Survey firms and utilities ask our buyer, an integrator, for mapping and inspection flights over areas too large for multicopters. The integrator fits each customer's own camera, sets up the aircraft and trains a two-person crew. It needs an electric fixed-wing unmanned aircraft with a pusher propeller, so that camera and air-data sensing work in clean air.

Crews drive to the site, assemble the aircraft beside a grass strip and take off with a rolling start. One person may steady the aircraft. Cameras change between flights, and some ferry flights carry none. Crews must not have to re-ballast for this. A single failed control lead must not take away all control. The crew must be able to isolate the drive from outside while the controls stay alive. Strips are dusty, and the aircraft stands in the sun between flights.

| Item | Target or limit |
|---|---|
| Volume | 50 aircraft a year |
| Payload | 0 to 1.7 kg, on four M4 screws at 120 x 80 mm |
| Payload services | downward view at least 45 mm square; 12 V, 25 W |
| Supply and drive | 44.4 V, to suit existing chargers; 2 kW |
| Endurance, full payload | at least 90 min at 20 m/s |
| Take-off mass with payload | at most 17 kg |
| Assembled, for the field shelter | span at most 3.3 m, length 3.2 m |
| Packed | no unit over 2.1 m long or 1.1 m wide |
| Manoeuvre and gust load | 3.8 g without permanent set |
| Strip | 250 m of short grass; touchdown at 1.5 m/s sink |
| Control after the main supply fails | at least 20 min |
| Weather | dry, 0 to 40 °C |
| Works cost without payload | at most €7,000 |

# The design

## What 3.8 g means here

I aim at 12 kg ready to fly. Adding up the pieces warns of 13.8 kg, so I size the structure for 15.5 kg with payload, or 152 N.

- **Wing:** 152 × 3.8 / 2 = 289 N a side. Acting 0.56 m outside the pod's root plate, it gives 162 N m, before the wing's own weight relieves it.
- **Tail:** 0.41 m² of fins at lift coefficient 1 and 22 m/s give 0.41 × 290 Pa = 119 N.
- **Touchdown:** about 8 g at the wheel, an estimate still to be tested.

A span of 3.0 m and a mean chord of 0.39 m give 1.17 m². Stall is then near 13 m/s, so the wing reaches 3.8 g only at 13 × √3.8 = 25 m/s. There the tail's loads and the hinge moments are (25 / 22)² = 1.3 times those given here for 22 m/s.

## Where a pusher propeller can go

| Layout | Result |
|---|---|
| Propeller between twin booms | The booms stand more than 560 mm apart, with two joints to align and pack |
| Motor at the tail's end | 0.4 kg moves 1.46 m aft; 0.4 × 1.46 / 0.67 = 0.9 kg of nose ballast |
| Propeller round a single boom | Needs a hollow hub, but keeps the motor in the pod and the boom in one piece |

I choose the third. A V-tail needs two surfaces and two servos, and its fins rise away from the grass. The air-data probe reaches 377 mm ahead of the nose.

## Turning a ring round a fixed boom

A hollow motor round the boom would be a special. A stock 380 KV outrunner below it suits the cost aim. A toothed belt on 18 and 52 teeth reduces 2.89 to 1, so 16,900 rpm unloaded becomes 5,840.

The pod is too slim for a belt beside the ring. A 168 mm hub sleeve therefore carries the drive aft, on two 40 x 52 x 7 bearings on a fixed spindle. The spindle's 34 mm bore passes the tail leads, so no slip ring is needed. Peak tooth pull is 4 N m / 41.4 mm = 97 N, small against the bearings' 3.4 kN.

The motor sits 4 mm off centre in a clamped cup. Turning the cup tensions the belt.

Four blades hinge on 4 mm bolts. Rotation opens them and the airflow folds them aft, out of harm on landing. A 30 g blade with its centre of mass at 149 mm pulls 1,670 N at 5,840 rpm. That is 66 MPa across the bolt's two shear faces.

## Carrying the tail through the propeller

The boom is 90 mm across with a 0.5 mm wall. Behind its socket it takes 119 N × 0.79 m = 94 N m, or 30 MPa. Where the boom's socket starts, the spindle sees 106 N m, or about 55 MPa.

At the bulkhead the moment reaches 133 N m. One plywood frame would bend out of plane, so a 40 mm tube continues the spindle to a second frame 189 mm ahead. The frames then take about 700 and 820 N, in their own planes. The spindle's 36.9 mm spigot inside the tube is stressed most, at about 94 MPa.

## Wings that come off

A one-piece wing breaks the packing limit. Each wing slides onto a bent 25 x 21 mm tube, with one M5 bolt and an incidence pin. The tube sees 162 N m / 770 mm³ = 210 MPa against a yield of about 240. This is the tightest of the stress margins worked out here.

Where the joiner's sleeve ends, about 78 N m remains. The spruce caps, 52 mm apart, carry it at 21 MPa.

Moulded laminate wings would be smoother, but need moulds and hours of lay-up. For 50 aircraft I use 0.8 mm plywood on stringers. Wood bonded to wood also stays true in the sun.

## With a camera or without

The battery stands in the nose against the long tail, with a 263 g steel weight ahead of it. Full payload moves the balance forward by 1.7 × 440 / 15.5 = 48 mm, 12% of the mean chord. I estimate a static margin near 10% when empty, and more when loaded. The weight therefore stays in for every flight.

## Torque at each axis

Surface loads assume a hinge-moment coefficient of 0.3 at 22 m/s.

| Axis | Needed, N m | Given, rated / peak |
|---|---|---|
| Propeller, cruise | 310 W × 0.85 / 440 rad/s = 0.6 | 2.6 / 4 |
| Propeller, full power | 2,000 W × 0.85 / 440 rad/s = 3.9 | 2.6 / 4, so for short spells |
| Aileron | 0.45 | 1.3 / 1.9 |
| Ruddervator | 0.55 | 0.75 / 1.05 |
| Tail hook's spring, parked | 3.2 | 3.7 |

## Materials for fifty a year

| Pieces | Material and process | What it asks of the shape |
|---|---|---|
| Pod shells, fin skins | ABS, formed from sheet | open halves; frames carry the load |
| Frames, ribs, trays | birch plywood, laser-cut | flat, with tabs and slots |
| Wing skins | plywood, laser-cut, bent hot | almost single curvature |
| Hatches, ducts, tail cone, control surfaces | PA12, powder-printed | hollow surfaces need powder outlets |
| Spindle, hub, yokes | 7075, turned and milled | bearing seats true to each other |
| Boom, joiner | 6061 tube, sawn or bent | constant section |
| Blades | PA6-GF30, moulded over bronze bushes | cored root, matched mould halves |
| Probe | stainless tube and turned ends, brazed | short spigots |

Printing avoids tools for dozens of different pieces. Blades are the exception: 200 alike each year justify a mould.

## Power and leads

The 640 Wh pack feeds the motor through an outside arming plug. Pulling it leaves the controls alive. Port and starboard servos have separate 7.4 V rails, and each servo has its own fuse. A backup battery feeds the controls through diodes. The payload has its own 12 V converter.

One lead from the autopilot would take all four surfaces with it, and one through the spindle both ruddervators. Port and starboard therefore have separate leads from the autopilot to the servos. Their two plugs in the spindle's end use different pins: if they are swapped, both ruddervators stay still.

Each side also brings its own 5 V to its signal buffer and to one of the autopilot's two protected inputs. The autopilot and what it feeds take 7 W / 5 V = 1.4 A, which either 3 A converter can supply alone. A short in the lead of a one-pole master switch would stop every converter, so the switch has two poles, each with its own lead to one side's converters.

Two flush inlets blow air at the motor. It leaves through 21 slots over the controller's fins. A ground run has little flow, so the controller reduces the current when the winding reaches 110 °C.

## Assembly and service

Frames, trays and joiner are bonded first, then wheel and drive go in, then the shells close round them. Three starboard hatches reach battery, avionics and drive. Coiled tail leads let the boom stand back while they are unplugged. The pod's end ring has an 83 mm bore, so the hub comes out with its 81.6 mm pulley. A belt change still means removing tail and hub.

## Check against the brief

| Target | Verdict |
|---|---|
| 50 a year | not shown: the processes suit one aircraft a week, and only the blades need an injection mould, but the hours for each aircraft have to be added up |
| 0 to 1.7 kg, M4 pattern, no re-ballasting | pattern met; balance and trim to be tested |
| View, 12 V | met: about 54 x 55 mm clear through the curved shell, against 45 x 45; 12 V × 3 A = 36 W, against 25 |
| 44.4 V, 2 kW | voltage met; 44.4 V × 45 A = 2 kW, but only for short spells. How long the winding bears it is to be tested, and the buyer has yet to be asked whether that is enough |
| 90 min | to be tested, with hardly any margin; 640 Wh × 0.85 / (310 W for the drive + 45 W for controls and camera) = 92 min, assuming a glide ratio of 15 and 65% from battery to thrust. If either falls short, the pack must grow |
| 17 kg | to be weighed: 13.7 kg by the design figure, 15.5 by the sum of pieces, which leaves only 9% |
| 3.3 x 3.2 m | met: 3.0 x 2.91 m |
| Packed 2.1 x 1.1 m | met: pod 1.89 m long with blades folded, tail 0.98 m wide |
| 3.8 g | to be proof-loaded, the tail with 1.3 × 119 = 155 N; the joiner has only 14% in hand and needs a thicker wall if it takes a set |
| Strip, 1.5 m/s | to be tested; 8 g puts 0.61 kN on each wheel bearing, rated 1.37. Take-off and landing runs, the latter without a wheel brake, are still to be worked out against the 250 m |
| 20 min backup | to be tested; 11.1 Wh × 0.85 / 20 W = 28 min, if the controls draw 20 W on average |
| One failed control lead | to be tested; a servo's lead costs one surface and any other lead at most one side's two, which leaves 4 − 2 = 2, an aileron and a ruddervator. The throttle goes with the starboard signals, so losing those also means a glide. Each lead is to be cut and shorted in turn on the bench, and flight on two surfaces is to be tried |
| Drive isolated from outside | met: the arming plug cuts the motor alone |
| 0 to 40 °C, sun and dust | to be tested; first the closed pod's temperature in the sun has to be worked out for battery and ABS, and the hub bearings, drawn open, must become sealed ones |
| €7,000 | not costed, so the parts list must be priced before release; served by plywood, printing, stock tube and a stock motor |

Some hazards and weak points stay open. One wheel means a helper holds the wing level at the start, with an open propeller turning nearby. The crew's instructions must therefore have the helper hold the wing by its tip cap, ahead of the aileron, 1.5 − 0.28 = 1.2 m to the side of the blades; the buyer has yet to be asked about this. The thin boom dents easily and needs a thicker wall or a padded transport case. ABS fin skins on plywood ribs may ripple in hot sun; if a trial shows it, they must become plywood too. The servos have no brakes, so wind can move the surfaces when power is off; clip-on locks aren't in the model yet.

design.py (build123d, millimetres) builds the pieces and their assembly, and ends with product, the parts list, where each made piece names the folder of its shop programs. Its other words: bodies: what moves as one, the first standing still; joins: how the copies of a body hold; joints: a tree, each at 0 in the pose drawn; stops: copies that meet at the end of a range; loops: pins that close a linkage; couples: gears, screws, belts and cables; springs: their two ends; cables: drawn only; order: each copy with the way it comes from, and how far; show: about six seconds of the product at work; yearly: how many are made in a year; spec: the ratings, loads, sizes and flows of such a product; drives: what moves each axis; tools: tool points with their payload; balances: it walks, flies, swims or balances. Part 1 of 5:

FILE: design.py
"""Fixed-wing UAV: teardrop pod, four-blade pusher propeller round the boom, V-tail.

x runs out along the port wing, y aft from the nose, z up from the floor under the wheel.
"""
import math
from functools import cache

from build123d import *


# ---------------------------------------------------------------- general
GLUE = 0.15  # bond line under a skin
SEAM = GLUE / 2  # half the bond line where two skins meet edge to edge
PLAY = 0.25  # play of a tab or pin in a laser-cut or printed piece
PLY, RIB_T, WEB_T, BULKHEAD_T = 4, 3, 2, 6  # plywood thicknesses
BOOM_Z, BOOM_D = 495, 90
BOOM_WALL = 0.5
CLEAR = {2: 2.3, 2.2: 2.5, 2.9: 3.2, 3: 3.4, 4: 4.5, 5: 5.5}  # clearance holes by screw size
PILOT = {2.2: 1.7, 2.9: 2.3}  # pilot holes for tapping screws
INSERT_D, INSERT_L = 4, 4  # M3 heat-set insert
SEAT_GLUE, PLUG_GRIP = 0.08, 0.04  # play round a bonded bearing; how much a plug is over its socket

# ---------------------------------------------------------------- pod
POD_ROWS = [  # y, half width, belly, back
    (0, 0, 270, 270), (25, 50, 216, 334), (100, 113, 148, 404), (220, 165, 92, 465), (380, 183, 57, 504),
    (550, 179, 52, 528), (700, 163, 82, 539), (820, 141, 134, 543), (920, 114, 206, 544), (1000, 89, 283, 543.5),
    (1070, 69, 356, 543), (1145, 55, 414, 542), (1210, 48, 441, 541), (1278, 45, 450, 540)]
POD_L, PROBE_Z = POD_ROWS[-1][0], POD_ROWS[0][2]
POD_EGG, POD_SHOULDER = 0.09, 0.65  # the section is wider and squarer above than below
POD_T = 1.2
POD_STATIONS = [5, 7, 9.5, 13, 18, 25, 36, 52, 72, 96, 125, 160, 200, 245, 295, 350, 410, 470, 530, 590, 650, 710, 765, 815,
                860, 900, 940, 975, 1010, 1040, 1070, 1100, 1130, 1160, 1190, 1220, 1250, POD_L]
NOSE_Y, NOSE_LAND = POD_STATIONS[0], 0.7  # the shells end here, on the nose block
NOSE_FRAME_Y, BAY_FRAME_Y, FRONT_FRAME_Y, REAR_FRAME_Y, BULKHEAD_Y = 90, 454, 622, 880, 1069  # mid-planes
FRAME_W, FRAME_R = 20, 10  # width of a ring frame, radius in its windows
FLOOR_Z, DECK_Z, SHELF_Z = 188, 318, 478  # mid-planes
FLOOR_HALF, DECK_EDGE, SHELF_HALF = 72, -118, 32
BEAM_X, KEEL_X, PANEL_X, LONGERON_X, ROOT_PLATE_X = 40, 32, 24, 42, 78
LONGERON_Z = (445, 520)
ROOT_PLATE_Z = (-28, 42)  # from the wing's chord plane
TRAY_TAB, SIDE_TAB_X, WEB_TAB = 28, 55, 40  # widths and place of the tabs
BEAM_TAB_Z, BOX_TAB_Z = (179, 8), (115, 60)  # middle and height
END_RING_BORE, END_RING_L = 83, 8  # the hub comes out through it with its pulley
SEAM_STRIP = (24, 0.8)  # lies under the shells' joint and is bonded to both
STRIP_LUG = (12, 1.5, 8)
BACK_STRIPS = [(18, BAY_FRAME_Y), (BAY_FRAME_Y, REAR_FRAME_Y), (REAR_FRAME_Y, POD_L - END_RING_L)]
BELLY_STRIPS = [(18, BAY_FRAME_Y + PLY / 2), (FRONT_FRAME_Y - PLY / 2, BULKHEAD_Y), (BULKHEAD_Y, POD_L - END_RING_L)]
CAMERA_PORT, PANE, PANE_SEAT, PANE_RIM = (56, 62), (62, 66, 2), 7, 2  # glazed port in the belly, under the payload
BAY_HATCH = [(130, 185), (425, 185), (425, 400), (205, 400), (130, 345)]  # y, z on the starboard side
BAY_SCREWS = [(141, 197), (280, 194), (414, 196), (414, 389), (300, 391), (192, 379), (139, 290)]
GRIP_AT, GRIP = (395, 292), (32, 2.4, 9)  # a fin to pull the bay hatch off by
AVIONICS_HATCH = [(464, 172), (612, 172), (612, 422), (464, 422)]
AVIONICS_SCREWS = [(y, z) for y in (475, 601) for z in (183, 411)] + [(472, 324), (604, 324)]
DRIVE_HATCH = [(960, 302), (1140, 455), (1140, 505), (960, 505)]
DRIVE_SCREWS = [(969, 345), (1129, 462), (1129, 494), (971, 494)]
HATCH_R, HATCH_GAP, HATCH_SEAT, SPOT_FACE = 18, 0.4, 1.6, 0.2  # corner, joint, depths of the screw pads
FLANGE_IN, FLANGE_OUT, FLANGE_T, FLANGE_PAD = 7, 7.5, 1.2, 7
VENTS, VENT = [(y, z) for y in (1000, 1026, 1052) for z in range(411, 490, 13)], (22, 8)  # the cooling air leaves over the controller's fins
INLET = [(636, 114), (772, 178), (772, 238), (636, 164)]  # y, z of the flush inlet in each lower flank, behind the wheel
INLET_R, INLET_DEPTH, INLET_LIP, DUCT_T, DUCT_LAP = 5, 34, 3, 1.1, 8  # a ramp leads down under the lip
DUCT_MOUTH, DUCT_SIZE, DUCT_TAB = (29, 955, 366), (40, 54), (285, 30)  # each duct blows at the motor's bell, and leaves it room to come out; z and height of its tab on the rear wing frame
SWITCH_PANEL_X, SWITCH_PANEL_Y, SWITCH_PANEL_Z = -172, (508, 586), (311, 341)  # just inside the avionics hatch
XT90, XT90_GRIP = (22, 22, 12), (32, 18)  # panel socket; lengths of the arming plug, which stands out of the hatch, and of the battery's
ARMING_AT, MASTER_AT = (566, DECK_Z + (PLY + XT90[2]) / 2), (531, 331)  # y, z
MASTER, MASTER_BUSH, MASTER_NUT, MASTER_LEVER = (13.2, 12.7, 9.7), (6, 9), (8, 2), 10.5  # two-pole toggle switch M6

# ---------------------------------------------------------------- probe
PROBE_TIP_Y, PROBE_CONE_Y, PROBE_END_Y = -377, (-215, -158), 34
PROBE_D, STEM_D, PROBE_WALL = 12, 18, 0.5
MOUTH_D, MOUTH_L, PROBE_LAP, BRAZE = 8, 10, 8, 0.06
PITOT_D, NIPPLE_L, NIPPLE_OUT, NIPPLE_X = 4, 23, 15, 5.5
STATIC_Y, STATIC_D = -290, 1  # four static ports
SOCKET_ROWS = [(21, -18), (21.5, -8), (24, -2), (32, 3)]  # diameter, y: the painted socket round the probe
PROBE_SEAT_D, PROBE_STOP, PLUG_RIM, PLUG_TAP = 24, 5, 2, 6  # the probe stops on the floor of its socket, and one screw holds it there
GUARD, GUARD_KEY = (44, 70, 2), 5  # a plate on a bar of the nose frame stands between probe and battery; a hole lets a key reach that screw

# ---------------------------------------------------------------- wheel
WHEEL_Y, WHEEL_D = 541, 150  # a balloon tyre at 2 bar is the landing spring: 38 of stroke
WHEEL_W, WHEEL_BOSS, RIM_D, RIM_W, RIM_LIP, RIM_T = 52, 30, 50, 34, 4, 2
RIM_BED, SPOKES, SPOKE_T, TYRE_GRIP = 3, 12, 2.5, 1.5  # the tyre is this much under the rim
WHEEL_BEARING = (8, 22, 7)  # 608
AXLE, AXLE_HEAD, AXLE_THREAD = (8, 70), (13, 5.5, 4), (6, 11)  # solid shoulder screw, ISO 7379
AXLE_SPACER_D, AXLE_ACCESS = 12, 30  # a hole in each shell takes key and socket, and lets the axle out
AXLE_BUSH_D, AXLE_BUSH_FLANGE = 16, (20, 1.2)  # spreads the landing load over the plywood
WELL_HALF, WELL_L, WELL_CUTTER, WELL_DEPTH = 29, 166, 40, 13  # the wheel's slot in the belly

# ---------------------------------------------------------------- wing
WING = dict(span=1506, nose=(513, 611), tail=(953, 953), thick=0.145, camber=0.03, edge=0.9)  # edge: half the trailing edge
WING_Z, DIHEDRAL = 450, 5
WING_T = 0.8
STRINGER, STRINGER_PAD = (3, 5), 6  # spruce, on edge; the rib runs round each notch at this radius
LONG_STRINGERS = [(1, 0.4), (1, 0.52)]  # upper or lower skin, and place in the chord
SHORT_STRINGERS = [(1, 0.15), (1, 0.64), (1, 0.79), (-1, 0.42), (-1, 0.58), (-1, 0.76)]  # these end at the aileron
CAP_X, CAP_R, CAP_T = 1486, 7, 1.5  # red tip cap
CAP_SCREW_Y, CAP_SCREW_Z, CAP_SEAT_X = (670, 810), 9, 1490
ROOT_GAP = 1.5
RIB_X = [176, 300, 440, 585, 730, 876.5, 1030, 1170, 1302.5, 1476.5]
RIB_END_Y, RIB_MARGIN = 935, 6.5
NOSE_LAP, NOSE_STRIP_T, NOSE_STRIP = 9, 0.5, (160, 1478)  # a formed strip inside each leading edge laps both skins this far back; its wall; its ends along the wing's
TRAILING_X, TRAILING_Y = (114, 878), (RIB_END_Y + 0.1, 948)  # a spruce wedge closes the trailing edge inboard of the aileron
SPAR_SHARE, SPAR_CAP, WEB_HOLE = 0.27, (12, 6), 22  # place in the chord, spruce cap, lightening holes
JOINER_Y, JOINER_Z, JOINER_D, JOINER_WALL, JOINER_HALF, JOINER_R = 680, 12, 25, 2, 450, 400
SLEEVE_D, SLEEVE_BORE, SLEEVE_L = 28, 25.2, 282
JOINER_PIN, JOINER_LEAD, DOUBLER_END = (4, 40), 1, 712  # a cross pin in each root doubler centres and clocks the joiner
JOINER_HOLE, SLEEVE_HOLE = 5.8, 7  # room for the wing bolt, which only its block guides
PIN_Y, PIN_Z, PIN_D, PIN_SPIGOT = 840, 9, 10, 8  # incidence pin
PIN_SPIGOT_L, PIN_CONE, PIN_FREE = 14, (2, 6), 2  # its pointed spigot finds the hole; its shoulder stays off the root plate
BOLT_BLOCK, BOLT_SEAT, BOLT_GUIDE, BOLT_ACCESS, BOLT_INSERT = (20, 34, 42), -18, 5.2, 10, (6, 7)  # one M5 bolt holds a wing on the joiner
BOLT_X = RIB_X[2] - (RIB_T + BOLT_BLOCK[0]) / 2
LEAD_Y, LEAD_Z = 770, 11  # the servo lead's way along the wing
SKIN_HOLES = [(JOINER_Y, JOINER_Z, 32), (LEAD_Y, LEAD_Z, 18), (PIN_Y, PIN_Z, 13)]  # in the pod's sides
AILERON_X, AILERON_GAP, AILERON_RANGE = (881, 1472), 2.3, (-15, 20)
HINGE_Y, HINGE_Z, HINGE_D, KNUCKLE_R = 860, 17, 2, 2.8  # the hinge lies just under the upper skin
WIRE_R, WIRE_LEG, WIRE_SEAT = 3, 8, 0.7  # the hinge wire's bend seats this deep in the tip rib; a slot in the cap keeps it there
AILERON_BEVEL, NOTCH_R, PRINT_T = 20, 2.6, 0.8
NOTCH_Y = HINGE_Y - KNUCKLE_R - AILERON_GAP
REAR_SPAR_Y = NOTCH_Y - RIB_T / 2
LUG_X, LUG_W, LUG_R, LUG_TAB = (930, 1135, 1420), 8, 2.5, (10, 6)  # hinge lugs; middle and height of their tabs
LUG_PLAY = (2, 0.25, 2)  # only the middle lug locates the aileron along the span
BAY_X, BAY_Y, BAY, BAY_R, BAY_RIM, COVER_T = 1100, 770, (60, 56), 6, 8, 1.2  # aileron servo bay
BAY_SCREW, BAY_PAD = (49, 45), 6
AILERON_SERVO, AILERON_HORN_Z, HORN_T, HORN_PLAY = (8, 8, 6.3), -17, 2.5, 0.05  # the horn is a fork round the link's ball
SPUR_X, SPUR_Y, SPUR_L = 1310, 822, 88
SPUR_ROWS = [(2, 28, 13), (45, 20, 10.5), (75, 13, 7), (SPUR_L, 7, 3.5)]  # drop, chord, thickness
SPUR_FOOT, SPUR_SCREW, SPUR_BLOCK = (13, 52, 4), 20, (12, 54, 11)

# ---------------------------------------------------------------- servos and links
SERVO, SERVO_OFFSET = (30, 10, 30), 8  # thin wing servo: case, and its middle from the output
EAR_Z, EAR_T, EAR_PITCH, EAR_L = -7, 2, 36.4, 42
ARM_L, ARM_Z, ARM_T = 18, 2, 3
SERVO_PLUG, SERVO_SOCKET = (8, 3, 12), (-16, 6)  # a three-pin plug; place and depth of its socket in the case
BALL_D, BALL_W, EYE_D, EYE_W, EYE_L, EYE_TAP = 5.5, 6, 8.5, 2.6, 17, 10  # M2 ball link
LINK_L, ROD_D, ROD_L, ROD_THREAD = 90, 2, 72, 12

# ---------------------------------------------------------------- propeller drive
RING_Y, RING_L, BLADES, BLADE_ANGLE = POD_L + 1, 32, 4, 43
BLADE_Y = RING_Y + RING_L / 2
PLATE_T, PLATE_D, MOTOR_LOBE = 6, 76, 60  # motor plate
PINCH_ANGLE, PINCH_R, PINCH_EAR, PINCH_SLIT = 218, 32, (37, 24), 2  # its slit clamp: the screw points at the drive hatch
FLANGE_Y = BULKHEAD_Y + BULKHEAD_T / 2 + PLATE_T
FLANGE_D, FLANGE_L, FLANGE_PCD, SPINDLE_BORE, BACKING_T = 76, 6, 62, 34, 2
STAY_D, STAY_WALL, STAY_LAP, STAY_Y = 40, 1.5, 50, REAR_FRAME_Y - 6  # a tube carries the spindle on into the rear wing frame
BEARING = (40, 52, 7)  # 6808
BALLS, BALL_CIRCLE, BEARING_BALL = 28, 46, 3
BEARING_SPACER_D = 42.2
HUB_SEAT = BEARING[1] - 0.03  # N7, for the outer rings turn under the belt's pull; bearings of clearance C3
BELT_PITCH, BELT_W, BELT_TEETH, BELT_BACK, BELT_LAND = 5, 15, 68, 1.17, 0.57  # HTD 5M
BELT_TOOTH = [(0.55, 1.95), (1.1, 1.6), (1.43, 0.95), (1.5, 0.3), (1.8, 0)]
PULLEY_TEETH, PINION_TEETH, BELT_CENTRES = 52, 18, 77.75
PULLEY_Y, PULLEY_W, PULLEY_RECESS, PULLEY_WEB = 1094, 17, 66, 6
GROOVE_D, GROOVE_SUNK, GROOVE_TIP = 3.2, 0.56, 0.45
PULLEY_D = PULLEY_TEETH * BELT_PITCH / math.pi - 2 * BELT_LAND
PINION_D = PINION_TEETH * BELT_PITCH / math.pi - 2 * BELT_LAND
PINION_HUB, PINION_FLANGE = (20, 8), (32, 1.5)
SLEEVE_Y = PULLEY_Y + PULLEY_W
HUB_L = RING_Y - SLEEVE_Y
HOUSING_D, HOUSING_L, WAIST_D, WAIST_RUN, HUB_BORE = 66, 12, 51, 8, 49
HUB_PCD, HUB_SCREWS, HUB_TAP, SPIGOT_L, SPIGOT_BORE = 58.5, 6, 9, 3, 48.5
REAR_SEAT_L, REAR_FLOAT = 11, 0.5  # the rear bearing is pressed in until it meets the spacer, short of the shoulder
FRONT_BEARING_Y = SLEEVE_Y + SPIGOT_L
REAR_BEARING_Y = RING_Y - REAR_SEAT_L + REAR_FLOAT
RING_WEB, RING_BORE, RELIEF_W, RELIEF_R, RELIEF_ARC = 3, 70, 12.4, 35.8, 48
MAGNET, MAGNET_R, HALL_R = (3, 2), 35.8, 33
SHOULDER_D, NUT_D, NUT_L, NUT_FLATS, NUT_NOSE, THREAD_L = 43, 47, 14, 44, 4, 15  # M40 x 1
SOCKET_Y, SOCKET_L, SOCKET_BORE, SOCKET_D, SOCKET_GRIP = RING_Y + 14, 105, 38, 41, 93
SOCKET_STOP, RIM_L, RIM_WALL, RIM_WEB, RIM_LEAD = (19, 21), 12, 1.5, 2.5, 0.5  # the shoulder that the boom stops on, and the two rims that it is bonded to
COLLAR_D, COLLAR_L, COLLAR_FLAT, BOLT_SPOT = 50, 14, 23, 10
SOCKET_HOLE, SOCKET_HOLE_R, CROSS_BOLT = 15, 33.5, 86
BOOM_Y, BOOM_PIN, BOOM_PIN_IN = (SOCKET_Y + SOCKET_STOP[1], 1925), (3, 6), (6, 10)  # a pin under each end of the boom clocks the tail and backs the bond
BUNG_PLUG_X = 9  # the tail's two plugs lie on either side of the cross bolt
MOTOR_D, MOTOR_L, MOTOR_PCD, MOTOR_TAP, SHAFT_D, SHAFT_L, SHAFT_FLAT = 50, 60, 30, 7, 8, 38, 3.5
MOTOR_Z, PHASE_PITCH = BOOM_Z - BELT_CENTRES, 5.2
PHASE_D, THERMISTOR_D, OUTLET, OUTLET_Z = 5, 2, (7.4, 3 * PHASE_PITCH, 6), -5  # the motor's leads, and their outlet on the stator's foot
THERMISTOR_AT = -PHASE_PITCH - (PHASE_D + THERMISTOR_D) / 2 - 0.4  # beside the lowest phase
LEAD_NOTCH = (46, 30)  # in the bulkhead, where the leads leave the stator: reach from the motor's axis, and width
# A tab of the longeron stands between those leads and the turning bell, and two ties hold them on it. Its y and z, its slope and its size
LEAD_TAB_AT, LEAD_TAB_SLOPE, LEAD_TAB = (1035, 428), 20, (24, 40)
TIE, TIE_HEAD, TIE_PITCH = (2.5, 1), (5, 3.6, 4.7), 11  # cable tie 2.5 x 100
# The motor sits off centre in a cup, which a tommy bar turns: 6 inward to slip the belt on, 2 outward to tension it
CUP_D, CUP_L, CUP_BORE, CUP_BASE, CUP_FLANGE, THROW, THROW_ANGLE = 50, 14, 44, 4, (54, 2), 4, -30
TOMMY_D, TOMMY_HOLES, SHAFT_HOLE = 3, 6, 14
YOKE_R, YOKE_D, YOKE_L, YOKE_FLATS, YOKE_BASE, YOKE_NOSE = 43.5, 22, 32, 18, 9, 2
YOKE_SLOT_R, YOKE_SHOULDER, YOKE_BORE = 2.6, 14, 9.5
DOWEL_D, DOWEL_L, DOWEL_Y = 2, 6, 7  # clocks the yoke
PIVOT_R, PIVOT_D, TANG, TANG_SQUARENESS = 66, 4, (12, 16, 10), 5
BLADE_BUSH, BUSH_PLAY = (7, 12.6), 0.1  # bronze, moulded in
ROOT_FLUTE = [(-1.5, 5), (1.5, 5), (2.2, 15), (7.5, 25), (3, 28), (-4, 25), (-2.2, 15)]  # a flute in each face cores the root
ROOT_WEB, ROOT_WEB_TWIST, ROOT_WEB_Y = 4.2, 14, 0.4


CONING, YOKE_BACK = 3, TANG[1] / 2 + 0.5  # thrust may lean a blade this far forward before the slot's end stops it
GATE_FLAT = 0.3  # keeps the gate's scar off the yoke
BLADE_PITCH = 300
BLADE_ROOT = [(PIVOT_R + TANG[2], TANG[0] / 2, -TANG[0] / 2, TANG[1], 0), (81, 6.2, -6.2, 14.2, 0.12), (90, 12, -12, 8.5, 0.65)]  # as below, and its share of aerofoil
BLADE_ROWS = [  # radius, leading edge, trailing edge, thickness
    (100, 18.5, -18.5, 5.2), (115, 19, -19, 4.7), (145, 19.5, -19, 4.2), (180, 20, -18.5, 3.9), (210, 19, -18, 3.4),
    (235, 16, -17.5, 2.8), (253, 10.5, -17, 2.3), (267, 1, -16.5, 1.8), (275, -7, -16.5, 1.4), (280, -13, -16, 1.1)]

# ---------------------------------------------------------------- tail
CONE_ROWS = [(45, 2050), (44.3, 2130), (41, 2210), (34.5, 2290), (24.5, 2370), (13.5, 2430), (4, 2470)]  # radius, y
CONE_END, CONE_T, CONE_LAP = 2478, 1, 20
FIN = dict(span=562, nose=(1961, 2247), tail=(2408, 2531), thick=0.07, camber=0, edge=0.4)
FIN_Z, FIN_ANGLE = 511, 30
FIN_T, FIN_ROOT, FIN_TIP_T, FIN_TIP_LAP = 0.5, 70, 4, 6
STUB_ROWS = [(0, 55), (15, 54), (30, 44), (40, 27), (50, 12), (60, 3), (FIN_ROOT, 0)]  # span, flare of the root blend
STUB_CUT = [(31.5, 2298), (8, 2375)]  # the blend runs out behind the hinge
FIN_RIB_X = [FIN_ROOT + RIB_T / 2, 235, 395]
FIN_HINGE_Y, FIN_SWEEP, FIN_LIP, FIN_WEB, RUDDER_RANGE = 2274, 17, 4.5, 12.5, 25
RUDDER_X = (33, 556.5)
FIN_NOSE_STRIP = (85, 617)  # along the leading edge
FIN_LUG_RUN, FIN_LUG_W, FIN_LUG_R, FIN_LUG_TAB, PINTLE_WAY = 308, 6, 3.5, 5, 16  # middle hinge, and how far the ruddervator slides onto its pintle
FIN_SPAR_Y, FIN_SPAR_D, FIN_SPAR_WALL, FIN_SPAR_RUN, FIN_SCREW = 2130, 12, 1, (7, 420), 58
PEG_Y, PEG_D, PEG_L, PEG_RUN = 2025, 4, 20, 60
# The horn's hub and the torque rod's journal run in one bush. It centres both before the rod's pointed square plugs, dry, into the horn
TORQUE_D, TORQUE_RUN, SQUARE, SQUARE_L, SQUARE_LEAD = 6, (8.5, 66), 4, (10, 18), (3, 1.5)
TORQUE_BUSH, TORQUE_BOSS, JOURNAL_PLAY, JOURNAL_L = (8, 10, 20), (15, 18), 0.05, 14
TAIL_HORN_RUN, TAIL_HORN_L, TAIL_HORN_T, TAIL_HORN_R, TAIL_HORN_HUB, TAIL_HORN_SINK = 8, 20, 4, (6, 3.5), 6, 5.8
TAIL_SERVO = (5.5, 2186, 7.5)  # z from the boom's axis
TAIL_COVER_Y, TAIL_COVER_Z, TAIL_COVER_SCREWS = (2140, 2301), -22, [(26, 2146), (14, 2295)]
HOOK_Y, HOOK_Z, HOOK_D, HOOK_ANGLE, HOOK_RANGE = 2229, -24, 5, 53, 30  # at its upper stop the curl stays well clear of the cone
HOOK_LEG, HOOK_R, HOOK_CURL, HOOK_END = 165, 55, 85, 11
HOOK_GRIP, HOOK_SOCKET, HOOK_LOCK, LOCK_PIN = (6, 24), 11, 10, (2, 8)  # the wire is bonded and pinned in its socket
HOOK_T, HOOK_HUB, HOOK_ARM, HOOK_NOSE, HOOK_NECK, HOOK_HEEL = 8, 6.5, 20, (4.2, 2.5, 5), 1.5, (19, 4)  # knuckle
HOOK_PIVOT, HOOK_STOP, STOP_R, SPRING_PIN = (5, 28), (4, 28), 16, (4, 20)
HOOK_LUG = [(-8, -25), (21, -25), (21, 4), (18, 6.5), (-4, 7), (-8, 3)]  # about the pivot
HOOK_CHEEK, CHEEK_GAP, CHEEK_T, KEEL_T = [(-66, -25), (34, -25), (34, 0), (18, 6.5), (-25, 8), (-51, 15), (-66, 0)], 21, 4, 3
# The spring holds the parked tail (3.2 N m) up with 3.7 N m, and gives 9.7 N m at the upper stop
SPRING_D, SPRING_WIRE, SPRING_COILS, SPRING_FREE, SPRING_L, SPRING_ANGLE = 18, 3, 8, 53, 46.5, 195
SPRING_WALL, SPRING_SPIGOT = 5, (11, 6)

# ---------------------------------------------------------------- equipment
BATTERY, BATTERY_Y, STRAP, STRAP_Y = (140, 80, 140), 136, (20, 1.5), (118, 154)
BATTERY_STOP, STOP_TAB = (100, 12), (40, 16)  # length and height; place and width of its tabs
BATTERY_STOP_Y = [BATTERY_Y + way * (BATTERY[1] + PLY) / 2 + 0.5 * (way > 0) for way in (-1, 1)]
BATTERY_LOOP, BATTERY_SOCKET = (14, 90, 24), (-95, 186)  # its pull loop; x, z of its socket in the bay frame
PAYLOAD_Y, PAYLOAD_TRAY, PAYLOAD_HOLES, PAYLOAD_POSTS = 314, (130, 160, 2), (80, 120), (112, 142)
# Nose ballast of flat bar: it stays in, and keeps the aircraft stable with any payload or none. Length, width, thickness; its height
TRIM_WEIGHT, TRIM_Z = (84, 40, 10), 213
BOARD_T, BOARD_HOLE, STANDOFF_L = 1.6, 3.2, 10
POWER_AT, POWER_BOARD, POWER_POSTS = (538, 253), (130, 110), (120, 100)  # y, z on the upright panel, which faces the avionics hatch
SIGNAL_AT, SIGNAL_BOARD, SIGNAL_POSTS = (531, 375), (64, 90), (54, 80)
MODEM_AT, MODEM, MODEM_SCREWS = (599, 373), (60, 34, 12), 44
AUTOPILOT_AT, AUTOPILOT, PAD, PAD_PITCH = (-34, 538), (44, 82, 16), (14, 14, 4), (28, 64)  # x, y on the deck
BACKUP_AT, BACKUP, AERIAL_AT, AERIAL = (-88, 510), (35, 72, 18), (-70, 610), (9, 110)
DECK_HOLE, DECK_WINDOW = (-24, 476, 26), (-88, 576, 46, 44)  # the plugs pass through these
GNSS_Y, GNSS = 538, (54, 16)
CONTROLLER_AT, CONTROLLER, CONTROLLER_SCREWS = (1022, 466), (76, 40, 18), 60  # y, z on the starboard longeron, facing the drive hatch
PHASES_AT = -24  # the middle phase's terminal, along the controller
BANK_AT, BANK, BANK_SCREWS = (943, 466), (70, 40, 3), (29, 14)  # y, z of the capacitor bank, just ahead of the controller
BANK_CAN, BANK_PITCH, BANK_POST = (10, 20), 11, (6, 6, 10)
AIR_SENSOR_Z, AIR_SENSOR = 362, (34, 20, 10)
UNIT_SCREWS, UNIT_SEAT = 24, 11  # pitch of the two tapped holes under a unit; seat of a screw that goes through one
HALL = (10, 8, 8)
CONNECTOR_D, PAYLOAD_PLUG = 12, (-122, 188)
SERVO_LOOP = [(-46, -14), (-26, -52), (14, -66), (50, -52), (54, -22)]  # an aileron lead's way over its bay
TAIL_COIL = (28, 3, (1460, 1640))  # radius, turns and ends of the coils in the tail's leads
LOOM_HOLE, LOOM_EYE = 20, (22, 13, 4.5)  # an open eye: outside, bore, throat
FRONT_EYES, REAR_EYES = [(-34, DECK_Z - 21), (-50, WING_Z - 45)], [(-56, WING_Z - 45), (-20, WING_Z - 45)]  # motor leads, signal leads
POWER_PLUGS = {"battery": (-42, -38), "arming": (-42, 14), "controller": (-42, 38), "signal": (38, -46), "rail B": (54, 35), "payload": (54, -24),
               "backup": (32, 48), "switch": (13, 43)}
SIGNAL_PLUGS = {"supply": (0, -36), "rail B": (18.4, 36.5), "port autopilot": (-24, -7), "starboard autopilot": (-24, 7),
                "port wing": (24, -16), "starboard wing": (24, -4), "starboard tail": (24, 8), "port tail": (24, 20),
                "controller": (-8, 38), "speed": (8, 38)}


# ================================================================ geometry
UP = (Align.CENTER, Align.CENTER, Align.MIN)
DOWN = (Align.CENTER, Align.CENTER, Align.MAX)
FAR = 3000


def sin(a):
    return math.sin(math.radians(a))


def cos(a):
    return math.cos(math.radians(a))


def fair(xs, ys):
    """A natural cubic spline through the given values."""
    h, m = [b - a for a, b in zip(xs, xs[1:])], [0.0] * len(xs)
    for _ in range(40):
        for i in range(1, len(xs) - 1):
            bend = (ys[i + 1] - ys[i]) / h[i] - (ys[i] - ys[i - 1]) / h[i - 1]
            m[i] = (6 * bend - h[i - 1] * m[i - 1] - h[i] * m[i + 1]) / (2 * (h[i - 1] + h[i]))

    def at(x):
        i = sum(x > k for k in xs[1:-1])
        t = (x - xs[i]) / h[i]
        return ys[i] * (1 - t) + ys[i + 1] * t + h[i] ** 2 / 6 * (m[i] * ((1 - t) ** 3 - 1 + t) + m[i + 1] * (t ** 3 - t))
    return at


def solve(rising, low, high):
    """Where a rising function passes zero."""
    for _ in range(26):
        mid = (low + high) / 2
        low, high = (low, mid) if rising(mid) > 0 else (mid, high)
    return mid


def curve(points):
    return Edge.make_spline([Vector(p) for p in points], parameters=list(range(len(points))))


def closed(edge, *corners):
    """The edge, closed by straight lines through the corners."""
    return Wire([edge, *Wire.make_polygon([edge @ 1, *corners, edge @ 0], close=False).edges()])


def band(outer, inner):
    return Wire([outer, Edge.make_line(outer @ 1, inner @ 1), inner, Edge.make_line(inner @ 0, outer @ 0)])


def rounded(corners, radius, grow=0):
    """A convex polygon with round corners, grown all round."""
    with BuildSketch() as shape:
        Polygon(*corners, align=None)
        if grow:
            offset(amount=grow, kind=Kind.INTERSECTION)
        fillet(shape.vertices(), max(radius + grow, 3))
    return shape.sketch


def lever(big, small, length):
    """Two circles and their tangents, along x."""
    s = (big - small) / length
    c = math.sqrt(1 - s * s)
    with BuildSketch() as shape:
        with BuildLine():
            Line((big * s, -big * c), (length + small * s, -small * c))
            ThreePointArc((length + small * s, -small * c), (length + small, 0), (length + small * s, small * c))
            Line((length + small * s, small * c), (big * s, big * c))
            ThreePointArc((big * s, big * c), (-big, 0), (big * s, -big * c))
        make_face()
    return shape.sketch


def prism(sketch, plane, length):
    return [Solid.extrude(plane * face, plane.z_dir * length) for face in sketch.faces()][0]


def holes(d, *places):
    """Round holes in the sketch that is being drawn."""
    with Locations(*places):
        Circle(d / 2, mode=Mode.SUBTRACT)


def slots(w, h, *places, turn=0):
    """Slots for tabs in the sketch that is being drawn."""
    with Locations(*places):
        Rectangle(w + PLAY, h + PLAY, rotation=turn, mode=Mode.SUBTRACT)


def grid(pitch, at=(0, 0)):
    return [(at[0] + i * pitch[0] / 2, at[1] + j * pitch[1] / 2) for i in (1, -1) for j in (1, -1)]


def ring_of(d, count, start=0):
    return [(d / 2 * cos(start + 360 * k / count), d / 2 * sin(start + 360 * k / count)) for k in range(count)]


def steps(z, *lengths, edge=0.5, bore=False):
    """A turned profile (diameter, z) from (diameter, up to z) pairs, with its outside corners chamfered."""
    way, points = (1 if bore else -1), []
    for k, (d, end) in enumerate(lengths):
        room = [way * (lengths[j][0] - d) / 2 if 0 <= j < len(lengths) else 2 * edge for j in (k - 1, k + 1)]
        a, b = (min(edge, r / 2) for r in room)
        points += [(d + way * 2 * a, z), (d, z + a)] if a > 0 else [(d, z)]
        points += [(d, end - b), (d + way * 2 * b, end)] if b > 0 else [(d, end)]
        z = end
    return points


def turned(outside, inside=None):
    """The solid of revolution between two profiles, about z."""
    inside = inside or [(0, outside[0][1]), (0, outside[-1][1])]
    with BuildPart() as body:
        with BuildSketch(Plane.XZ):
            Polygon(*[(d / 2, z) for d, z in inside[::-1] + outside], align=None)
        revolve(axis=Axis.Z)
    return body.part


def tube(d, wall, length):
    with BuildPart() as piece:
        Cylinder(d / 2, length, align=UP)
        Hole(d / 2 - wall)
    return piece.part


def drilled(d, depth, core=None, extra=0):
    """A blind hole from z = 0 down: d to the depth, then the core drill and its point."""
    core = core or d
    bottom = [(0, -depth - extra - 0.3 * core), (core, -depth - extra)] + [(core, -depth)] * bool(extra)
    return turned(bottom + [(d, -depth)] * (core != d) + [(d, 0)], [(0, 0)])


# ---------------------------------------------------------------- pod surface
POD_LINES = [fair([math.sqrt(row[0]) for row in POD_ROWS], [row[k] for row in POD_ROWS]) for k in (1, 2, 3)]


def pod_skin(y, a):
    """The port side's point at y and at the angle a, -90 on the belly to 90 on the back."""
    half, belly, back = (line(math.sqrt(y)) for line in POD_LINES)
    shaped = 1 - cos(180 * y / POD_L) ** 4
    n = 2 + POD_SHOULDER * shaped * (1 + sin(a)) / 2
    q = (abs(cos(a)) ** n + abs(sin(a)) ** n) ** (-1 / n)
    return Vector(half * cos(a) * q * (1 + POD_EGG * shaped * sin(a) * q), y, (back + belly + (back - belly) * sin(a) * q) / 2)


def pod_point(y, a, inset=0, plate=0):
    """The same, inset under the skin; with plate, so that a frame of that thickness clears it."""
    p = pod_skin(y, a)
    along = (pod_skin(y, a + 0.05) - pod_skin(y, a - 0.05)).normalized()
    out = Vector(along.Z, 0, -along.X)
    slope = out.dot(pod_skin(y + 0.01, a) - p) / 0.01
    return p - out * (inset * math.hypot(1, slope) + abs(slope) * plate / 2)


def pod_curve(y, inset=0, plate=0):
    points = [Vector(max(p.X, SEAM), y, p.Z) for p in (pod_point(y, 180 * k / 16 - 90, inset, plate) for k in range(17))]
    ends = [(points[1].X * 1.006, 0, 0), (-points[-2].X * 1.006, 0, 0)]
    return Edge.make_spline(points, ends, parameters=list(range(17)), scale=False)


def pod_side(y, z):
    """The plane that touches the port side at y, z; its normal points out."""
    a = solve(lambda a: pod_skin(y, a).Z - z, -90, 90)
    p = pod_skin(y, a)
    aft = pod_skin(y + 0.01, a) - p
    return Plane(p, x_dir=aft, z_dir=aft.cross(pod_skin(y, a + 0.01) - p))


def pod_belly(y, x, inset):
    return pod_point(y, solve(lambda a: pod_point(y, a, inset).X - x, -90, -20), inset).Z


@cache
def pod_layer(outer, inner=None, first=0, last=POD_L):
    """The port half between two depths under the skin, or solid under the first."""
    stations = [y for y in POD_STATIONS if first <= y <= last]
    return Solid.make_loft([band(pod_curve(y, outer), pod_curve(y, inner)) if inner else closed(pod_curve(y, outer)) for y in stations])


def pod_outline(y, inset, plate=0):
    """A whole section as one smooth wire."""
    side = [pod_point(y, 180 * k / 16 - 90, inset, plate) for k in range(17)]
    return Wire([Edge.make_spline(side + [Vector(-p.X, y, p.Z) for p in side[-2:0:-1]], periodic=True, parameters=list(range(33)))])


def frame_face(y, t=PLY, more=0):
    return Face(Plane.XZ.offset(-y).to_local_coords(pod_outline(y, POD_T + GLUE + more, t)))


def frame_blank(y, t=PLY):
    """A frame's outline, notched for the seam strips."""
    with BuildSketch() as notches:
        Rectangle(SEAM_STRIP[0] + 2 * PLAY, FAR)
        add(frame_face(y, t, SEAM_STRIP[1] + GLUE), mode=Mode.SUBTRACT)
    with BuildSketch() as blank:
        add(frame_face(y, t))
        add(notches.sketch, mode=Mode.SUBTRACT)
    return blank.sketch


def frame_window(y, low, high):
    """The opening of a ring frame between two heights."""
    with BuildSketch() as window:
        add(frame_face(y, more=FRAME_W))
        with Locations((0, (low + high) / 2)):
            Rectangle(FAR, high - low, mode=Mode.INTERSECT)
        fillet([v for v in window.vertices() if abs(v.X) > 1], FRAME_R)
    return window.sketch


# ---------------------------------------------------------------- wing and fin surfaces
def chord(panel, x):
    return [a + (b - a) * x / panel["span"] for a, b in (panel["nose"], panel["tail"])]


def foil(panel, x, u, inset=0, flare=0, fat=0):
    """A point of the NACA four-digit section at span x: u runs from -1 (lower trailing edge) over the nose to 1."""
    nose, tail = chord(panel, x)

    def raw(u):
        s, c = u * u, tail - nose
        half = 5 * (panel["thick"] * c + fat) * (0.2969 * abs(u) - 0.126 * s - 0.3516 * s ** 2 + 0.2843 * s ** 3 - 0.1036 * s ** 4)
        mean = panel["camber"] * c * ((0.8 * s - s * s) / 0.16 if s < 0.4 else (0.2 + 0.8 * s - s * s) / 0.36)
        return Vector(x, nose + c * s - flare * (1 - s) ** 3, mean + math.copysign(1, u) * (half + panel["edge"] * s))
    along = (raw(u + 1e-4) - raw(u - 1e-4)).normalized()
    return raw(u) + Vector(0, along.Z, -along.Y) * inset


def foil_u(panel, x, y, side, inset=0):
    return side * solve(lambda u: foil(panel, x, side * u, inset).Y - y, 0, 1)


def foil_z(panel, x, y, side, inset=0):
    return foil(panel, x, foil_u(panel, x, y, side, inset), inset).Z


def foil_curve(panel, x, start, end, inset=0, count=20, **blend):
    return curve([foil(panel, x, start + (end - start) * k / count, inset, **blend) for k in range(count + 1)])


def foil_wire(panel, x, inset=0, end=None, **blend):
    """The whole section, or what lies ahead of y = end."""
    lower, upper = (foil_u(panel, x, end, side, inset) if end else side for side in (-1, 1))
    return closed(foil_curve(panel, x, lower, upper, inset, 36, **blend))


def foil_plane(x, u, inset=0):
    """The plane that touches the wing along the straight line of its points u; z points into the wing."""
    p = foil(WING, x, u, inset)
    span = foil(WING, x + 1, u, inset) - p
    return Plane(p, x_dir=span, z_dir=-span.cross(foil(WING, x, u + 1e-3, inset) - foil(WING, x, u - 1e-3, inset)))


def under_wing(x, y):
    """The plane that touches the lower skin there, with y running aft."""
    touch = foil_plane(x, foil_u(WING, x, y, -1))
    return Plane(touch.origin, x_dir=(touch.z_dir.Z, 0, -touch.z_dir.X), z_dir=touch.z_dir)


def skin_layer(panel, side, t, spans):
    return Solid.make_loft([band(*(foil_curve(panel, x, -0.05 * side, side, inset) for inset in (0, t))) for x in spans], ruled=True)


def nose_plane(panel):
    """x runs out along the rear edge of the nose strip."""
    root, tip = panel["nose"]
    edge = Plane((0, root, 0), x_dir=(panel["span"], tip - root, 0), z_dir=(0, 0, 1))
    return edge.shift_origin(edge.origin + edge.y_dir * NOSE_LAP)


def nose_curve(panel, x, inset):
    return nose_plane(panel).to_local_coords(foil_curve(panel, x, -0.3, 0.3, inset))


def nose_strip(panel, t, ends):
    with BuildPart() as strip:
        add(Solid.make_loft([band(*(nose_curve(panel, x, inset + GLUE) for inset in (t, t + NOSE_STRIP_T))) for x in (ends[0] / 2, panel["span"] + 10)], ruled=True))
        with Locations((ends[0], 0, 0)):
            Box(ends[1] - ends[0], 2 * NOSE_LAP, 100, align=(Align.MIN, Align.MAX, Align.CENTER), mode=Mode.INTERSECT)
    return strip.part


def rib_face(panel, x, t, end):
    """From the nose strip back to y = end."""
    start = chord(panel, x)[0] + NOSE_LAP / nose_plane(panel).x_dir.X + PLAY
    lower, upper = (foil_curve(panel, x, *(foil_u(panel, x, y, side, t + GLUE) for y in (start, end)), t + GLUE) for side in (-1, 1))
    return Face(Plane.YZ.offset(x).to_local_coords(band(lower, upper)))


def rib_window(panel, x, front, back, margin=RIB_MARGIN):
    ys = (front, (front + back) / 2, back)
    corners = [(y, foil_z(panel, x, y, side) - side * margin) for side in (-1, 1) for y in ys[::-side]]
    with BuildSketch() as window:
        Polygon(*corners, align=None)
        fillet([v for v in window.vertices() if abs(v.X - ys[1]) > 1], min(5, 0.4 * min(corners[3][1] - corners[2][1], corners[5][1] - corners[0][1])))
    return window.sketch


# ---------------------------------------------------------------- places
def place(origin, x_dir, z_dir):
    return Plane(Vector(origin), x_dir=Vector(x_dir), z_dir=Vector(z_dir)).location


def across(where, flip="y"):
    """The starboard twin of a place, for a piece that is symmetric, or mirrored, along its axis flip."""
    plane = Plane(where)
    origin, x, z = (Vector(-v.X, v.Y, v.Z) for v in (plane.origin, plane.x_dir, plane.z_dir))
    return place(origin, -x if flip == "x" else x, -z if flip == "z" else z)


def pair(*places, flip="y"):
    return [*places, *(across(p, flip) for p in places)]


def at_frame(y):
    return Plane.XZ.offset(-y).location


def at_rib(x):
    return Plane.YZ.offset(x).location


def coaxial(y, z=BOOM_Z, angle=0):
    """z points aft; x stands at the angle above the port side."""
    return place((0, y, z), (cos(angle), 0, sin(angle)), (0, 1, 0))


def swept(y, run=0):
    """In the fin: z runs out parallel to the hinge from y on the centre line, y is the fin's normal."""
    return place((0, y, 0), (-sin(FIN_SWEEP), cos(FIN_SWEEP), 0), (cos(FIN_SWEEP), sin(FIN_SWEEP), 0)) * Pos(0, 0, run)


def swept_y(x, y=FIN_HINGE_Y, ahead=0):
    return y + (x * sin(FIN_SWEEP) - ahead) / cos(FIN_SWEEP)


OVER = Rot(180, 0, 0)
ON_WING = Pos(0, 0, WING_Z) * Rot(0, -DIHEDRAL, 0)
ON_BOOM = Pos(0, 0, BOOM_Z)
FIN_IN_CONE = Pos(0, 0, FIN_Z - BOOM_Z) * Rot(0, -FIN_ANGLE, 0)
ON_FIN = ON_BOOM * FIN_IN_CONE
SERVO_BAY = under_wing(BAY_X, BAY_Y).location
SPUR_SEAT = under_wing(SPUR_X, SPUR_Y).location
SERVO_IN_BAY = place(AILERON_SERVO, (0, 1, 0), (1, 0, 0))
EAR_HOLES = [(-SERVO_OFFSET + way * EAR_PITCH / 2, 0) for way in (1, -1)]

BALL_ON_ARM = Pos(0, ARM_L, ARM_Z + ARM_T + BALL_W / 2)
AILERON_ARM = SERVO_BAY * SERVO_IN_BAY * Rot(0, 0, 180)
AILERON_BALL = (AILERON_ARM * BALL_ON_ARM).position
AILERON_HORN = Vector(AILERON_BALL.X, AILERON_BALL.Y + math.sqrt(LINK_L ** 2 - (AILERON_HORN_Z - AILERON_BALL.Z) ** 2), AILERON_HORN_Z)
HORN_X, HORN_HALF = AILERON_HORN.X, BALL_W / 2 + HORN_PLAY + HORN_T
HORN_CHEEKS = [HORN_X + way * (HORN_HALF - HORN_T / 2) for way in (1, -1)]
SERVO_IN_CONE = place(TAIL_SERVO, (0, 1, 0), (0, 0, -1))
HOOK_PLANE = place((0, HOOK_Y, HOOK_Z), (0, 1, 0), (1, 0, 0))
CUP_X, CUP_Z = -THROW * cos(THROW_ANGLE), MOTOR_Z - THROW * sin(THROW_ANGLE)


def wing_meets_pod(line):
    """Where a line of the wing, given as its point at each span, leaves the pod."""
    x = ROOT_PLATE_X
    for _ in range(5):
        point = (ON_WING * Pos(line(x))).position
        x += pod_side(point.Y, point.Z).origin.X - point.X
    return line(x)


# ================================================================ pod
def skin_holes():
    """y, z and diameter of the holes for joiner, servo plug and incidence pin."""
    spots = [((ON_WING * Pos(wing_meets_pod(lambda x: Vector(x, y, z)))).position, d) for y, z, d in SKIN_HOLES]
    return [(p.Y, p.Z, d) for p, d in spots]


def belly_slots():
    """The wheel's slot and the camera port: half the width, and the centres of the two round ends along the belly."""
    return [(half, [(y, pod_skin(y, -90).Z + WELL_DEPTH - WELL_CUTTER / 2) for y in (middle + way * (length - WELL_CUTTER) / 2 for way in (-1, 1))])
            for middle, half, length in ((WHEEL_Y, WELL_HALF, WELL_L), (PAYLOAD_Y, CAMERA_PORT[0] / 2, CAMERA_PORT[1]))]


def starboard_openings():
    return [rounded(corners, HATCH_R) for corners in (BAY_HATCH, AVIONICS_HATCH, DRIVE_HATCH)]


@cache
def make_port_shell():
    with BuildPart() as shell:
        add(pod_layer(0, POD_T))
        with BuildSketch(Plane.YZ):
            for y, z, d in skin_holes():
                with Locations((y, z)):
                    Circle(d / 2)
            add(rounded(INLET, INLET_R))
        extrude(amount=FAR, mode=Mode.SUBTRACT)
        with Locations(pod_side(WHEEL_Y, WHEEL_D / 2)):
            Cylinder(AXLE_ACCESS / 2, 10, mode=Mode.SUBTRACT)  # square to the skin, in line with the axle
        for half, ends in belly_slots():
            with BuildSketch(Plane.YZ.offset(half)):
                SlotArc(Edge.make_line(*ends), WELL_CUTTER)
            extrude(amount=-2 * half, mode=Mode.SUBTRACT)
    return shell.part


def make_starboard_shell():
    with BuildPart() as shell:
        add(make_port_shell())
        with BuildSketch(Plane.YZ):
            add(starboard_openings())
        extrude(amount=FAR, mode=Mode.SUBTRACT)
    return mirror(shell.part, Plane.YZ)


def near(corners):
    return dict(first=min(y for y, z in corners) - 110, last=max(y for y, z in corners) + 110)


def hatch(corners, screws, openings=None, grip=None):
    with BuildPart() as lid:
        add(pod_layer(0, POD_T, **near(corners)))
        add(prism(rounded(corners, HATCH_R, -HATCH_GAP), Plane.YZ, FAR), mode=Mode.INTERSECT)
        with Locations(*(pod_side(*s).offset(-HATCH_SEAT) for s in screws)):
            Cylinder(4, HATCH_SEAT - 0.5, align=UP)  # flat pads
        with Locations(*(pod_side(*s).offset(-SPOT_FACE) for s in screws)):
            Cylinder(3.2, 2, align=UP, mode=Mode.SUBTRACT)  # spot faces
            Cylinder(CLEAR[3] / 2, 6, mode=Mode.SUBTRACT)
        if openings:
            with BuildSketch(Plane.YZ):
                add(openings)
            extrude(amount=FAR, mode=Mode.SUBTRACT)
        if grip:
            with BuildSketch(pod_side(*grip).offset(-POD_T / 2)):
                SlotOverall(*GRIP[:2])
            extrude(amount=GRIP[2])
    return mirror(lid.part, Plane.YZ)


def flange(corners, screws):
    with BuildPart() as rim:
        add(pod_layer(POD_T + GLUE, POD_T + GLUE + FLANGE_T, **near(corners)))
        with BuildSketch(Plane.YZ):
            add(rounded(corners, HATCH_R, FLANGE_OUT))
            add(rounded(corners, HATCH_R, -FLANGE_IN), mode=Mode.SUBTRACT)
            with Locations(*screws):
                Circle(FLANGE_PAD)
        extrude(amount=FAR, mode=Mode.INTERSECT)
        with Locations(*(pod_side(*s).offset(-HATCH_SEAT - 0.4) for s in screws)):
            Cylinder(5, INSERT_L + 2, align=DOWN)  # bosses for the inserts
        with Locations(*(pod_side(*s).offset(-HATCH_SEAT) for s in screws)):
            Cylinder(4.4, 2, align=UP, mode=Mode.SUBTRACT)
            Cylinder(INSERT_D / 2, 20, mode=Mode.SUBTRACT)
    return mirror(rim.part, Plane.YZ)


def make_bay_hatch():
    return hatch(BAY_HATCH, BAY_SCREWS, grip=GRIP_AT)


def make_bay_flange():
    return flange(BAY_HATCH, BAY_SCREWS)


def make_avionics_hatch():
    """It comes off only when the arming plug is out."""
    with BuildSketch() as openings:
        with Locations(ARMING_AT):
            RectangleRounded(XT90[1] + 3, XT90[2] + 3, 1.5)
        with Locations(MASTER_AT):
            Circle(MASTER_NUT[0] / 2 + 2)
    return hatch(AVIONICS_HATCH, AVIONICS_SCREWS, openings.sketch)


def make_avionics_flange():
    return flange(AVIONICS_HATCH, AVIONICS_SCREWS)


def make_drive_hatch():
    with BuildSketch() as vents:
        with Locations(*VENTS):
            SlotOverall(*VENT)
    return hatch(DRIVE_HATCH, DRIVE_SCREWS, vents.sketch)


def make_drive_flange():
    return flange(DRIVE_HATCH, DRIVE_SCREWS)


def seam_layer(side, span, half, t):
    """Across the shells' joint, just under them, on the back (1) or the belly (-1)."""
    def across_seam(y, inset):
        points = [pod_point(y, side * solve(lambda a: x - pod_point(y, side * a, inset).X, 20, 90), inset) for x in (half, half / 2)]
        return curve([*points, pod_point(y, side * 90, inset), *(Vector(-p.X, y, p.Z) for p in points[::-1])])
    ys = [span[0] + SEAM, *(y for y in POD_STATIONS if span[0] + 5 < y < span[1] - 5), span[1] - SEAM]
    return Solid.make_loft([band(*(across_seam(y, POD_T + GLUE + more) for more in (0, t))) for y in ys])


def make_back_strip(number):
    return seam_layer(1, BACK_STRIPS[number - 1], SEAM_STRIP[0] / 2, SEAM_STRIP[1])


PORT_CENTRE = pod_skin(PAYLOAD_Y, -90)
PANE_PLANE = Plane(PORT_CENTRE, x_dir=(1, 0, 0), z_dir=Vector(1, 0, 0).cross(pod_skin(PAYLOAD_Y + 1, -90) - PORT_CENTRE)).offset(PANE_SEAT)


def make_belly_strip(number):
    """The first one also frames the camera port; the second has a lug that is bonded to the frame behind the wheel."""
    with BuildPart() as strip:
        if number == 1:
            add(seam_layer(-1, (PAYLOAD_Y - PANE[1], PAYLOAD_Y + PANE[1]), PANE[0] / 2 + 4 * PANE_RIM, 2 * PANE_SEAT))
            with BuildSketch(PANE_PLANE.offset(PANE[2])):
                RectangleRounded(PANE[0] + 2 * PANE_RIM, PANE[1] + 2 * PANE_RIM, 4 + PANE_RIM)
            extrude(amount=-2 * PANE_SEAT, mode=Mode.INTERSECT)
        add(seam_layer(-1, BELLY_STRIPS[number - 1], SEAM_STRIP[0] / 2, SEAM_STRIP[1]))
        if number == 2:
            y = FRONT_FRAME_Y + PLY / 2 + GLUE
            with Locations((0, y, pod_point(y, -90, POD_T + GLUE + SEAM_STRIP[1]).Z)):
                Box(*STRIP_LUG, align=(Align.CENTER, Align.MIN, Align.MIN))
        if number == 1:
            with BuildSketch(PANE_PLANE):
                RectangleRounded(PANE[0] + 2 * PLAY, PANE[1] + 2 * PLAY, 4)
            extrude(amount=PANE_SEAT, mode=Mode.SUBTRACT)
            with BuildSketch(PANE_PLANE):
                RectangleRounded(PANE[0] - 8, PANE[1] - 8, 3)
            extrude(amount=-2 * PANE_SEAT, mode=Mode.SUBTRACT)
    return strip.part


def make_camera_pane():
    with BuildPart() as pane:
        with BuildSketch():
            RectangleRounded(*PANE[:2], 4)
        extrude(amount=PANE[2])
    return pane.part


def inlet_section(rims, outer, inner):
    """x, z of the corners between two depths under the line that joins a lower and an upper point of the inlet's rim."""
    (low, a), (high, b) = ((z, pod_side(y, z).origin.X) for y, z in rims)
    return [(a - inner, low), (a - outer, low), (b - outer, high), (b - inner, high)]


def duct_passage(grow=0, beyond=0):
    """The ramp, open to the outside, and the tube from under the lip to the mouth."""
    front, back, (x, end, z) = INLET[::3], INLET[1:3], DUCT_MOUTH
    mouth = [(x + i * DUCT_SIZE[0] / 2, z + j * DUCT_SIZE[1] / 2) for i, j in ((-1, -1), (1, -1), (1, 1), (-1, 1))]
    ramp = [(front[0][0], inlet_section(front, -INLET_DEPTH, INLET_LIP)), (back[0][0], inlet_section(back, -INLET_DEPTH, INLET_DEPTH))]
    if grow:  # end walls
        ramp = [(ramp[0][0] - grow, ramp[0][1]), *ramp, (ramp[1][0] + grow, ramp[1][1])]
    throat = [(back[0][0], inlet_section(back, INLET_LIP, INLET_DEPTH)), (end + beyond, mouth)]
    return [Solid.make_loft([(Plane.XZ.offset(-y) * rounded(corners, 3, grow)).wire() for y, corners in rows], ruled=True) for rows in (ramp, throat)]


DUCT_RUN = Vector(DUCT_MOUTH) - pod_side(*INLET[0]).origin
DUCT_PLANE = Plane(DUCT_MOUTH, x_dir=DUCT_RUN.cross(Vector(0, 0, 1)), z_dir=DUCT_RUN)


@cache
def make_starboard_air_duct():
    """Along z to its mouth; its flange is bonded under the shell, its tab to the rear wing frame."""
    inside = lambda depth: pod_layer(depth, first=FRONT_FRAME_Y - 100, last=BULKHEAD_Y)
    with BuildPart() as duct:
        add(prism(rounded(INLET, INLET_R, DUCT_LAP), Plane.YZ.offset(2 * KEEL_X), FAR))
        add(inside(POD_T + GLUE + DUCT_T), mode=Mode.SUBTRACT)
        add(duct_passage(DUCT_T))
        with Locations((2 * DUCT_MOUTH[0], REAR_FRAME_Y - PLY / 2 - GLUE, DUCT_TAB[0])):
            Box(FAR, 2 * DUCT_T, DUCT_TAB[1], align=(Align.MIN, Align.MAX, Align.CENTER))
        add(inside(POD_T + GLUE), mode=Mode.INTERSECT)
        for room in duct_passage(beyond=GLUE):
            add(room, mode=Mode.SUBTRACT)
    return mirror(DUCT_PLANE.to_local_coords(duct.part), Plane.YZ)


def make_air_duct():
    """The port one."""
    return mirror(make_starboard_air_duct(), Plane.YZ)


PROBE_SEAT_Y = PROBE_END_Y + PLUG_RIM


def make_nose_block():
    with BuildPart() as block:
        add(Solid.make_loft([pod_outline(y, 0) for y in (1, 1.8, 3, NOSE_Y - NOSE_LAND)]))
        extrude(Face(pod_outline(NOSE_Y - NOSE_LAND, 0)), amount=NOSE_LAND - GLUE, dir=(0, 1, 0))
        extrude(Face(pod_outline(NOSE_Y, POD_T + GLUE + 0.1)), amount=NOSE_LAND / 2, dir=(0, -1, 0))
        add(Solid.make_loft([pod_outline(y, POD_T + GLUE + 0.1) for y in POD_STATIONS[:4]]))  # plug inside the shells
        with Locations(coaxial(0, PROBE_Z)):
            add(turned(SOCKET_ROWS[:-1] + [(SOCKET_ROWS[-1][0] - 6, 0), SOCKET_ROWS[-1]][1:] + [(PROBE_SEAT_D, NOSE_Y + 1), (PROBE_SEAT_D, PROBE_SEAT_Y + PROBE_STOP)]))
        with Locations(coaxial(PROBE_SEAT_Y, PROBE_Z)):
            Cylinder((STEM_D + PLAY) / 2, 100, align=DOWN, mode=Mode.SUBTRACT)
        with BuildSketch(Plane(coaxial(PROBE_SEAT_Y, PROBE_Z))):  # both tubes and the screw pass through the floor
            with Locations((NIPPLE_X / 2, 0)):
                SlotCenterToCenter(NIPPLE_X, PITOT_D + 2 * PLAY)
            with Locations((-NIPPLE_X, 0)):
                Circle(CLEAR[3] / 2)
        extrude(amount=PROBE_STOP, mode=Mode.SUBTRACT)
    return block.part


# ---------------------------------------------------------------- frames, trays and longerons, each about its mid-plane
FLOOR_TOP, DECK_TOP, SHELF_TOP = (z + PLY / 2 for z in (FLOOR_Z, DECK_Z, SHELF_Z))
BAR = 12  # half the height of a frame's cross bar
BANK_HOLES = [(BANK_SCREWS[0], way * BANK_SCREWS[1]) for way in (1, -1)]


def both(x, y):
    return [(x, y), (-x, y)]


def root_plate_slots(plates=1):
    middle = (ON_WING * Pos(ROOT_PLATE_X - (plates - 1) * PLY / 2, 0, sum(ROOT_PLATE_Z) / 2)).position
    for way in (1, -1):
        slots(plates * PLY, WEB_TAB, (way * middle.X, middle.Z), turn=way * DIHEDRAL)


def tray_slots():
    slots(TRAY_TAB, PLY, *both(SIDE_TAB_X, FLOOR_Z), (-SIDE_TAB_X, DECK_Z), (0, SHELF_Z))
    slots(PLY, BOX_TAB_Z[1], *both(KEEL_X, BOX_TAB_Z[0]))
    holes(56, *both(78, 138))


def loom_eyes(places):
    """Open eyes that carry the leads, which are pushed in from the side."""
    with Locations(*places):
        Circle(LOOM_EYE[0] / 2)
        Circle(LOOM_EYE[1] / 2, mode=Mode.SUBTRACT)
        Rectangle(LOOM_EYE[0], LOOM_EYE[2], align=(Align.MIN, Align.CENTER), mode=Mode.SUBTRACT)


def make_nose_frame():
    with BuildPart() as frame:
        with BuildSketch():
            add(frame_blank(NOSE_FRAME_Y))
            add(frame_window(NOSE_FRAME_Y, FLOOR_Z + BAR, AIR_SENSOR_Z - BAR), mode=Mode.SUBTRACT)
            with Locations((0, FLOOR_Z)):
                Rectangle(GUARD[0], AIR_SENSOR_Z - FLOOR_Z, align=(Align.CENTER, Align.MIN))  # carries the battery's guard
            holes(GUARD_KEY, (-NIPPLE_X, PROBE_Z))
            slots(TRAY_TAB, PLY, (0, FLOOR_Z))
            slots(PLY, BEAM_TAB_Z[1], *both(BEAM_X, BEAM_TAB_Z[0]))
            holes(CLEAR[3], *both(UNIT_SCREWS / 2, AIR_SENSOR_Z), *both(UNIT_SCREWS / 2, TRIM_Z))
        extrude(amount=PLY / 2, both=True)
    return frame.part


def make_battery_guard():
    with BuildPart() as guard:
        with BuildSketch():
            RectangleRounded(*GUARD[:2], 4)
            holes(GUARD_KEY, (-NIPPLE_X, 0))
        extrude(amount=GUARD[2])
    return guard.part


def make_trim_weight():
    """Stands on z = 0, against the front of the nose frame."""
    with BuildPart() as weight:
        Box(*TRIM_WEIGHT, align=UP)
        with Locations(*both(UNIT_SCREWS / 2, 0)):
            Hole(1.5)  # M3
    return weight.part


def make_bay_frame():
    with BuildPart() as frame:
        with BuildSketch():
            add(frame_blank(BAY_FRAME_Y))
            for low, high in ((FLOOR_Z + BAR, DECK_Z - BAR), (DECK_Z + BAR, SHELF_Z - BAR)):
                add(frame_window(BAY_FRAME_Y, low, high), mode=Mode.SUBTRACT)
            tray_slots()
            holes(CONNECTOR_D + PLAY, PAYLOAD_PLUG)
            slots(*XT90[1:], BATTERY_SOCKET)
            slots(TRAY_TAB, PLY, (0, FLOOR_Z))
            slots(PLY, BEAM_TAB_Z[1], *both(BEAM_X, BEAM_TAB_Z[0]))
        extrude(amount=PLY / 2, both=True)
    return frame.part
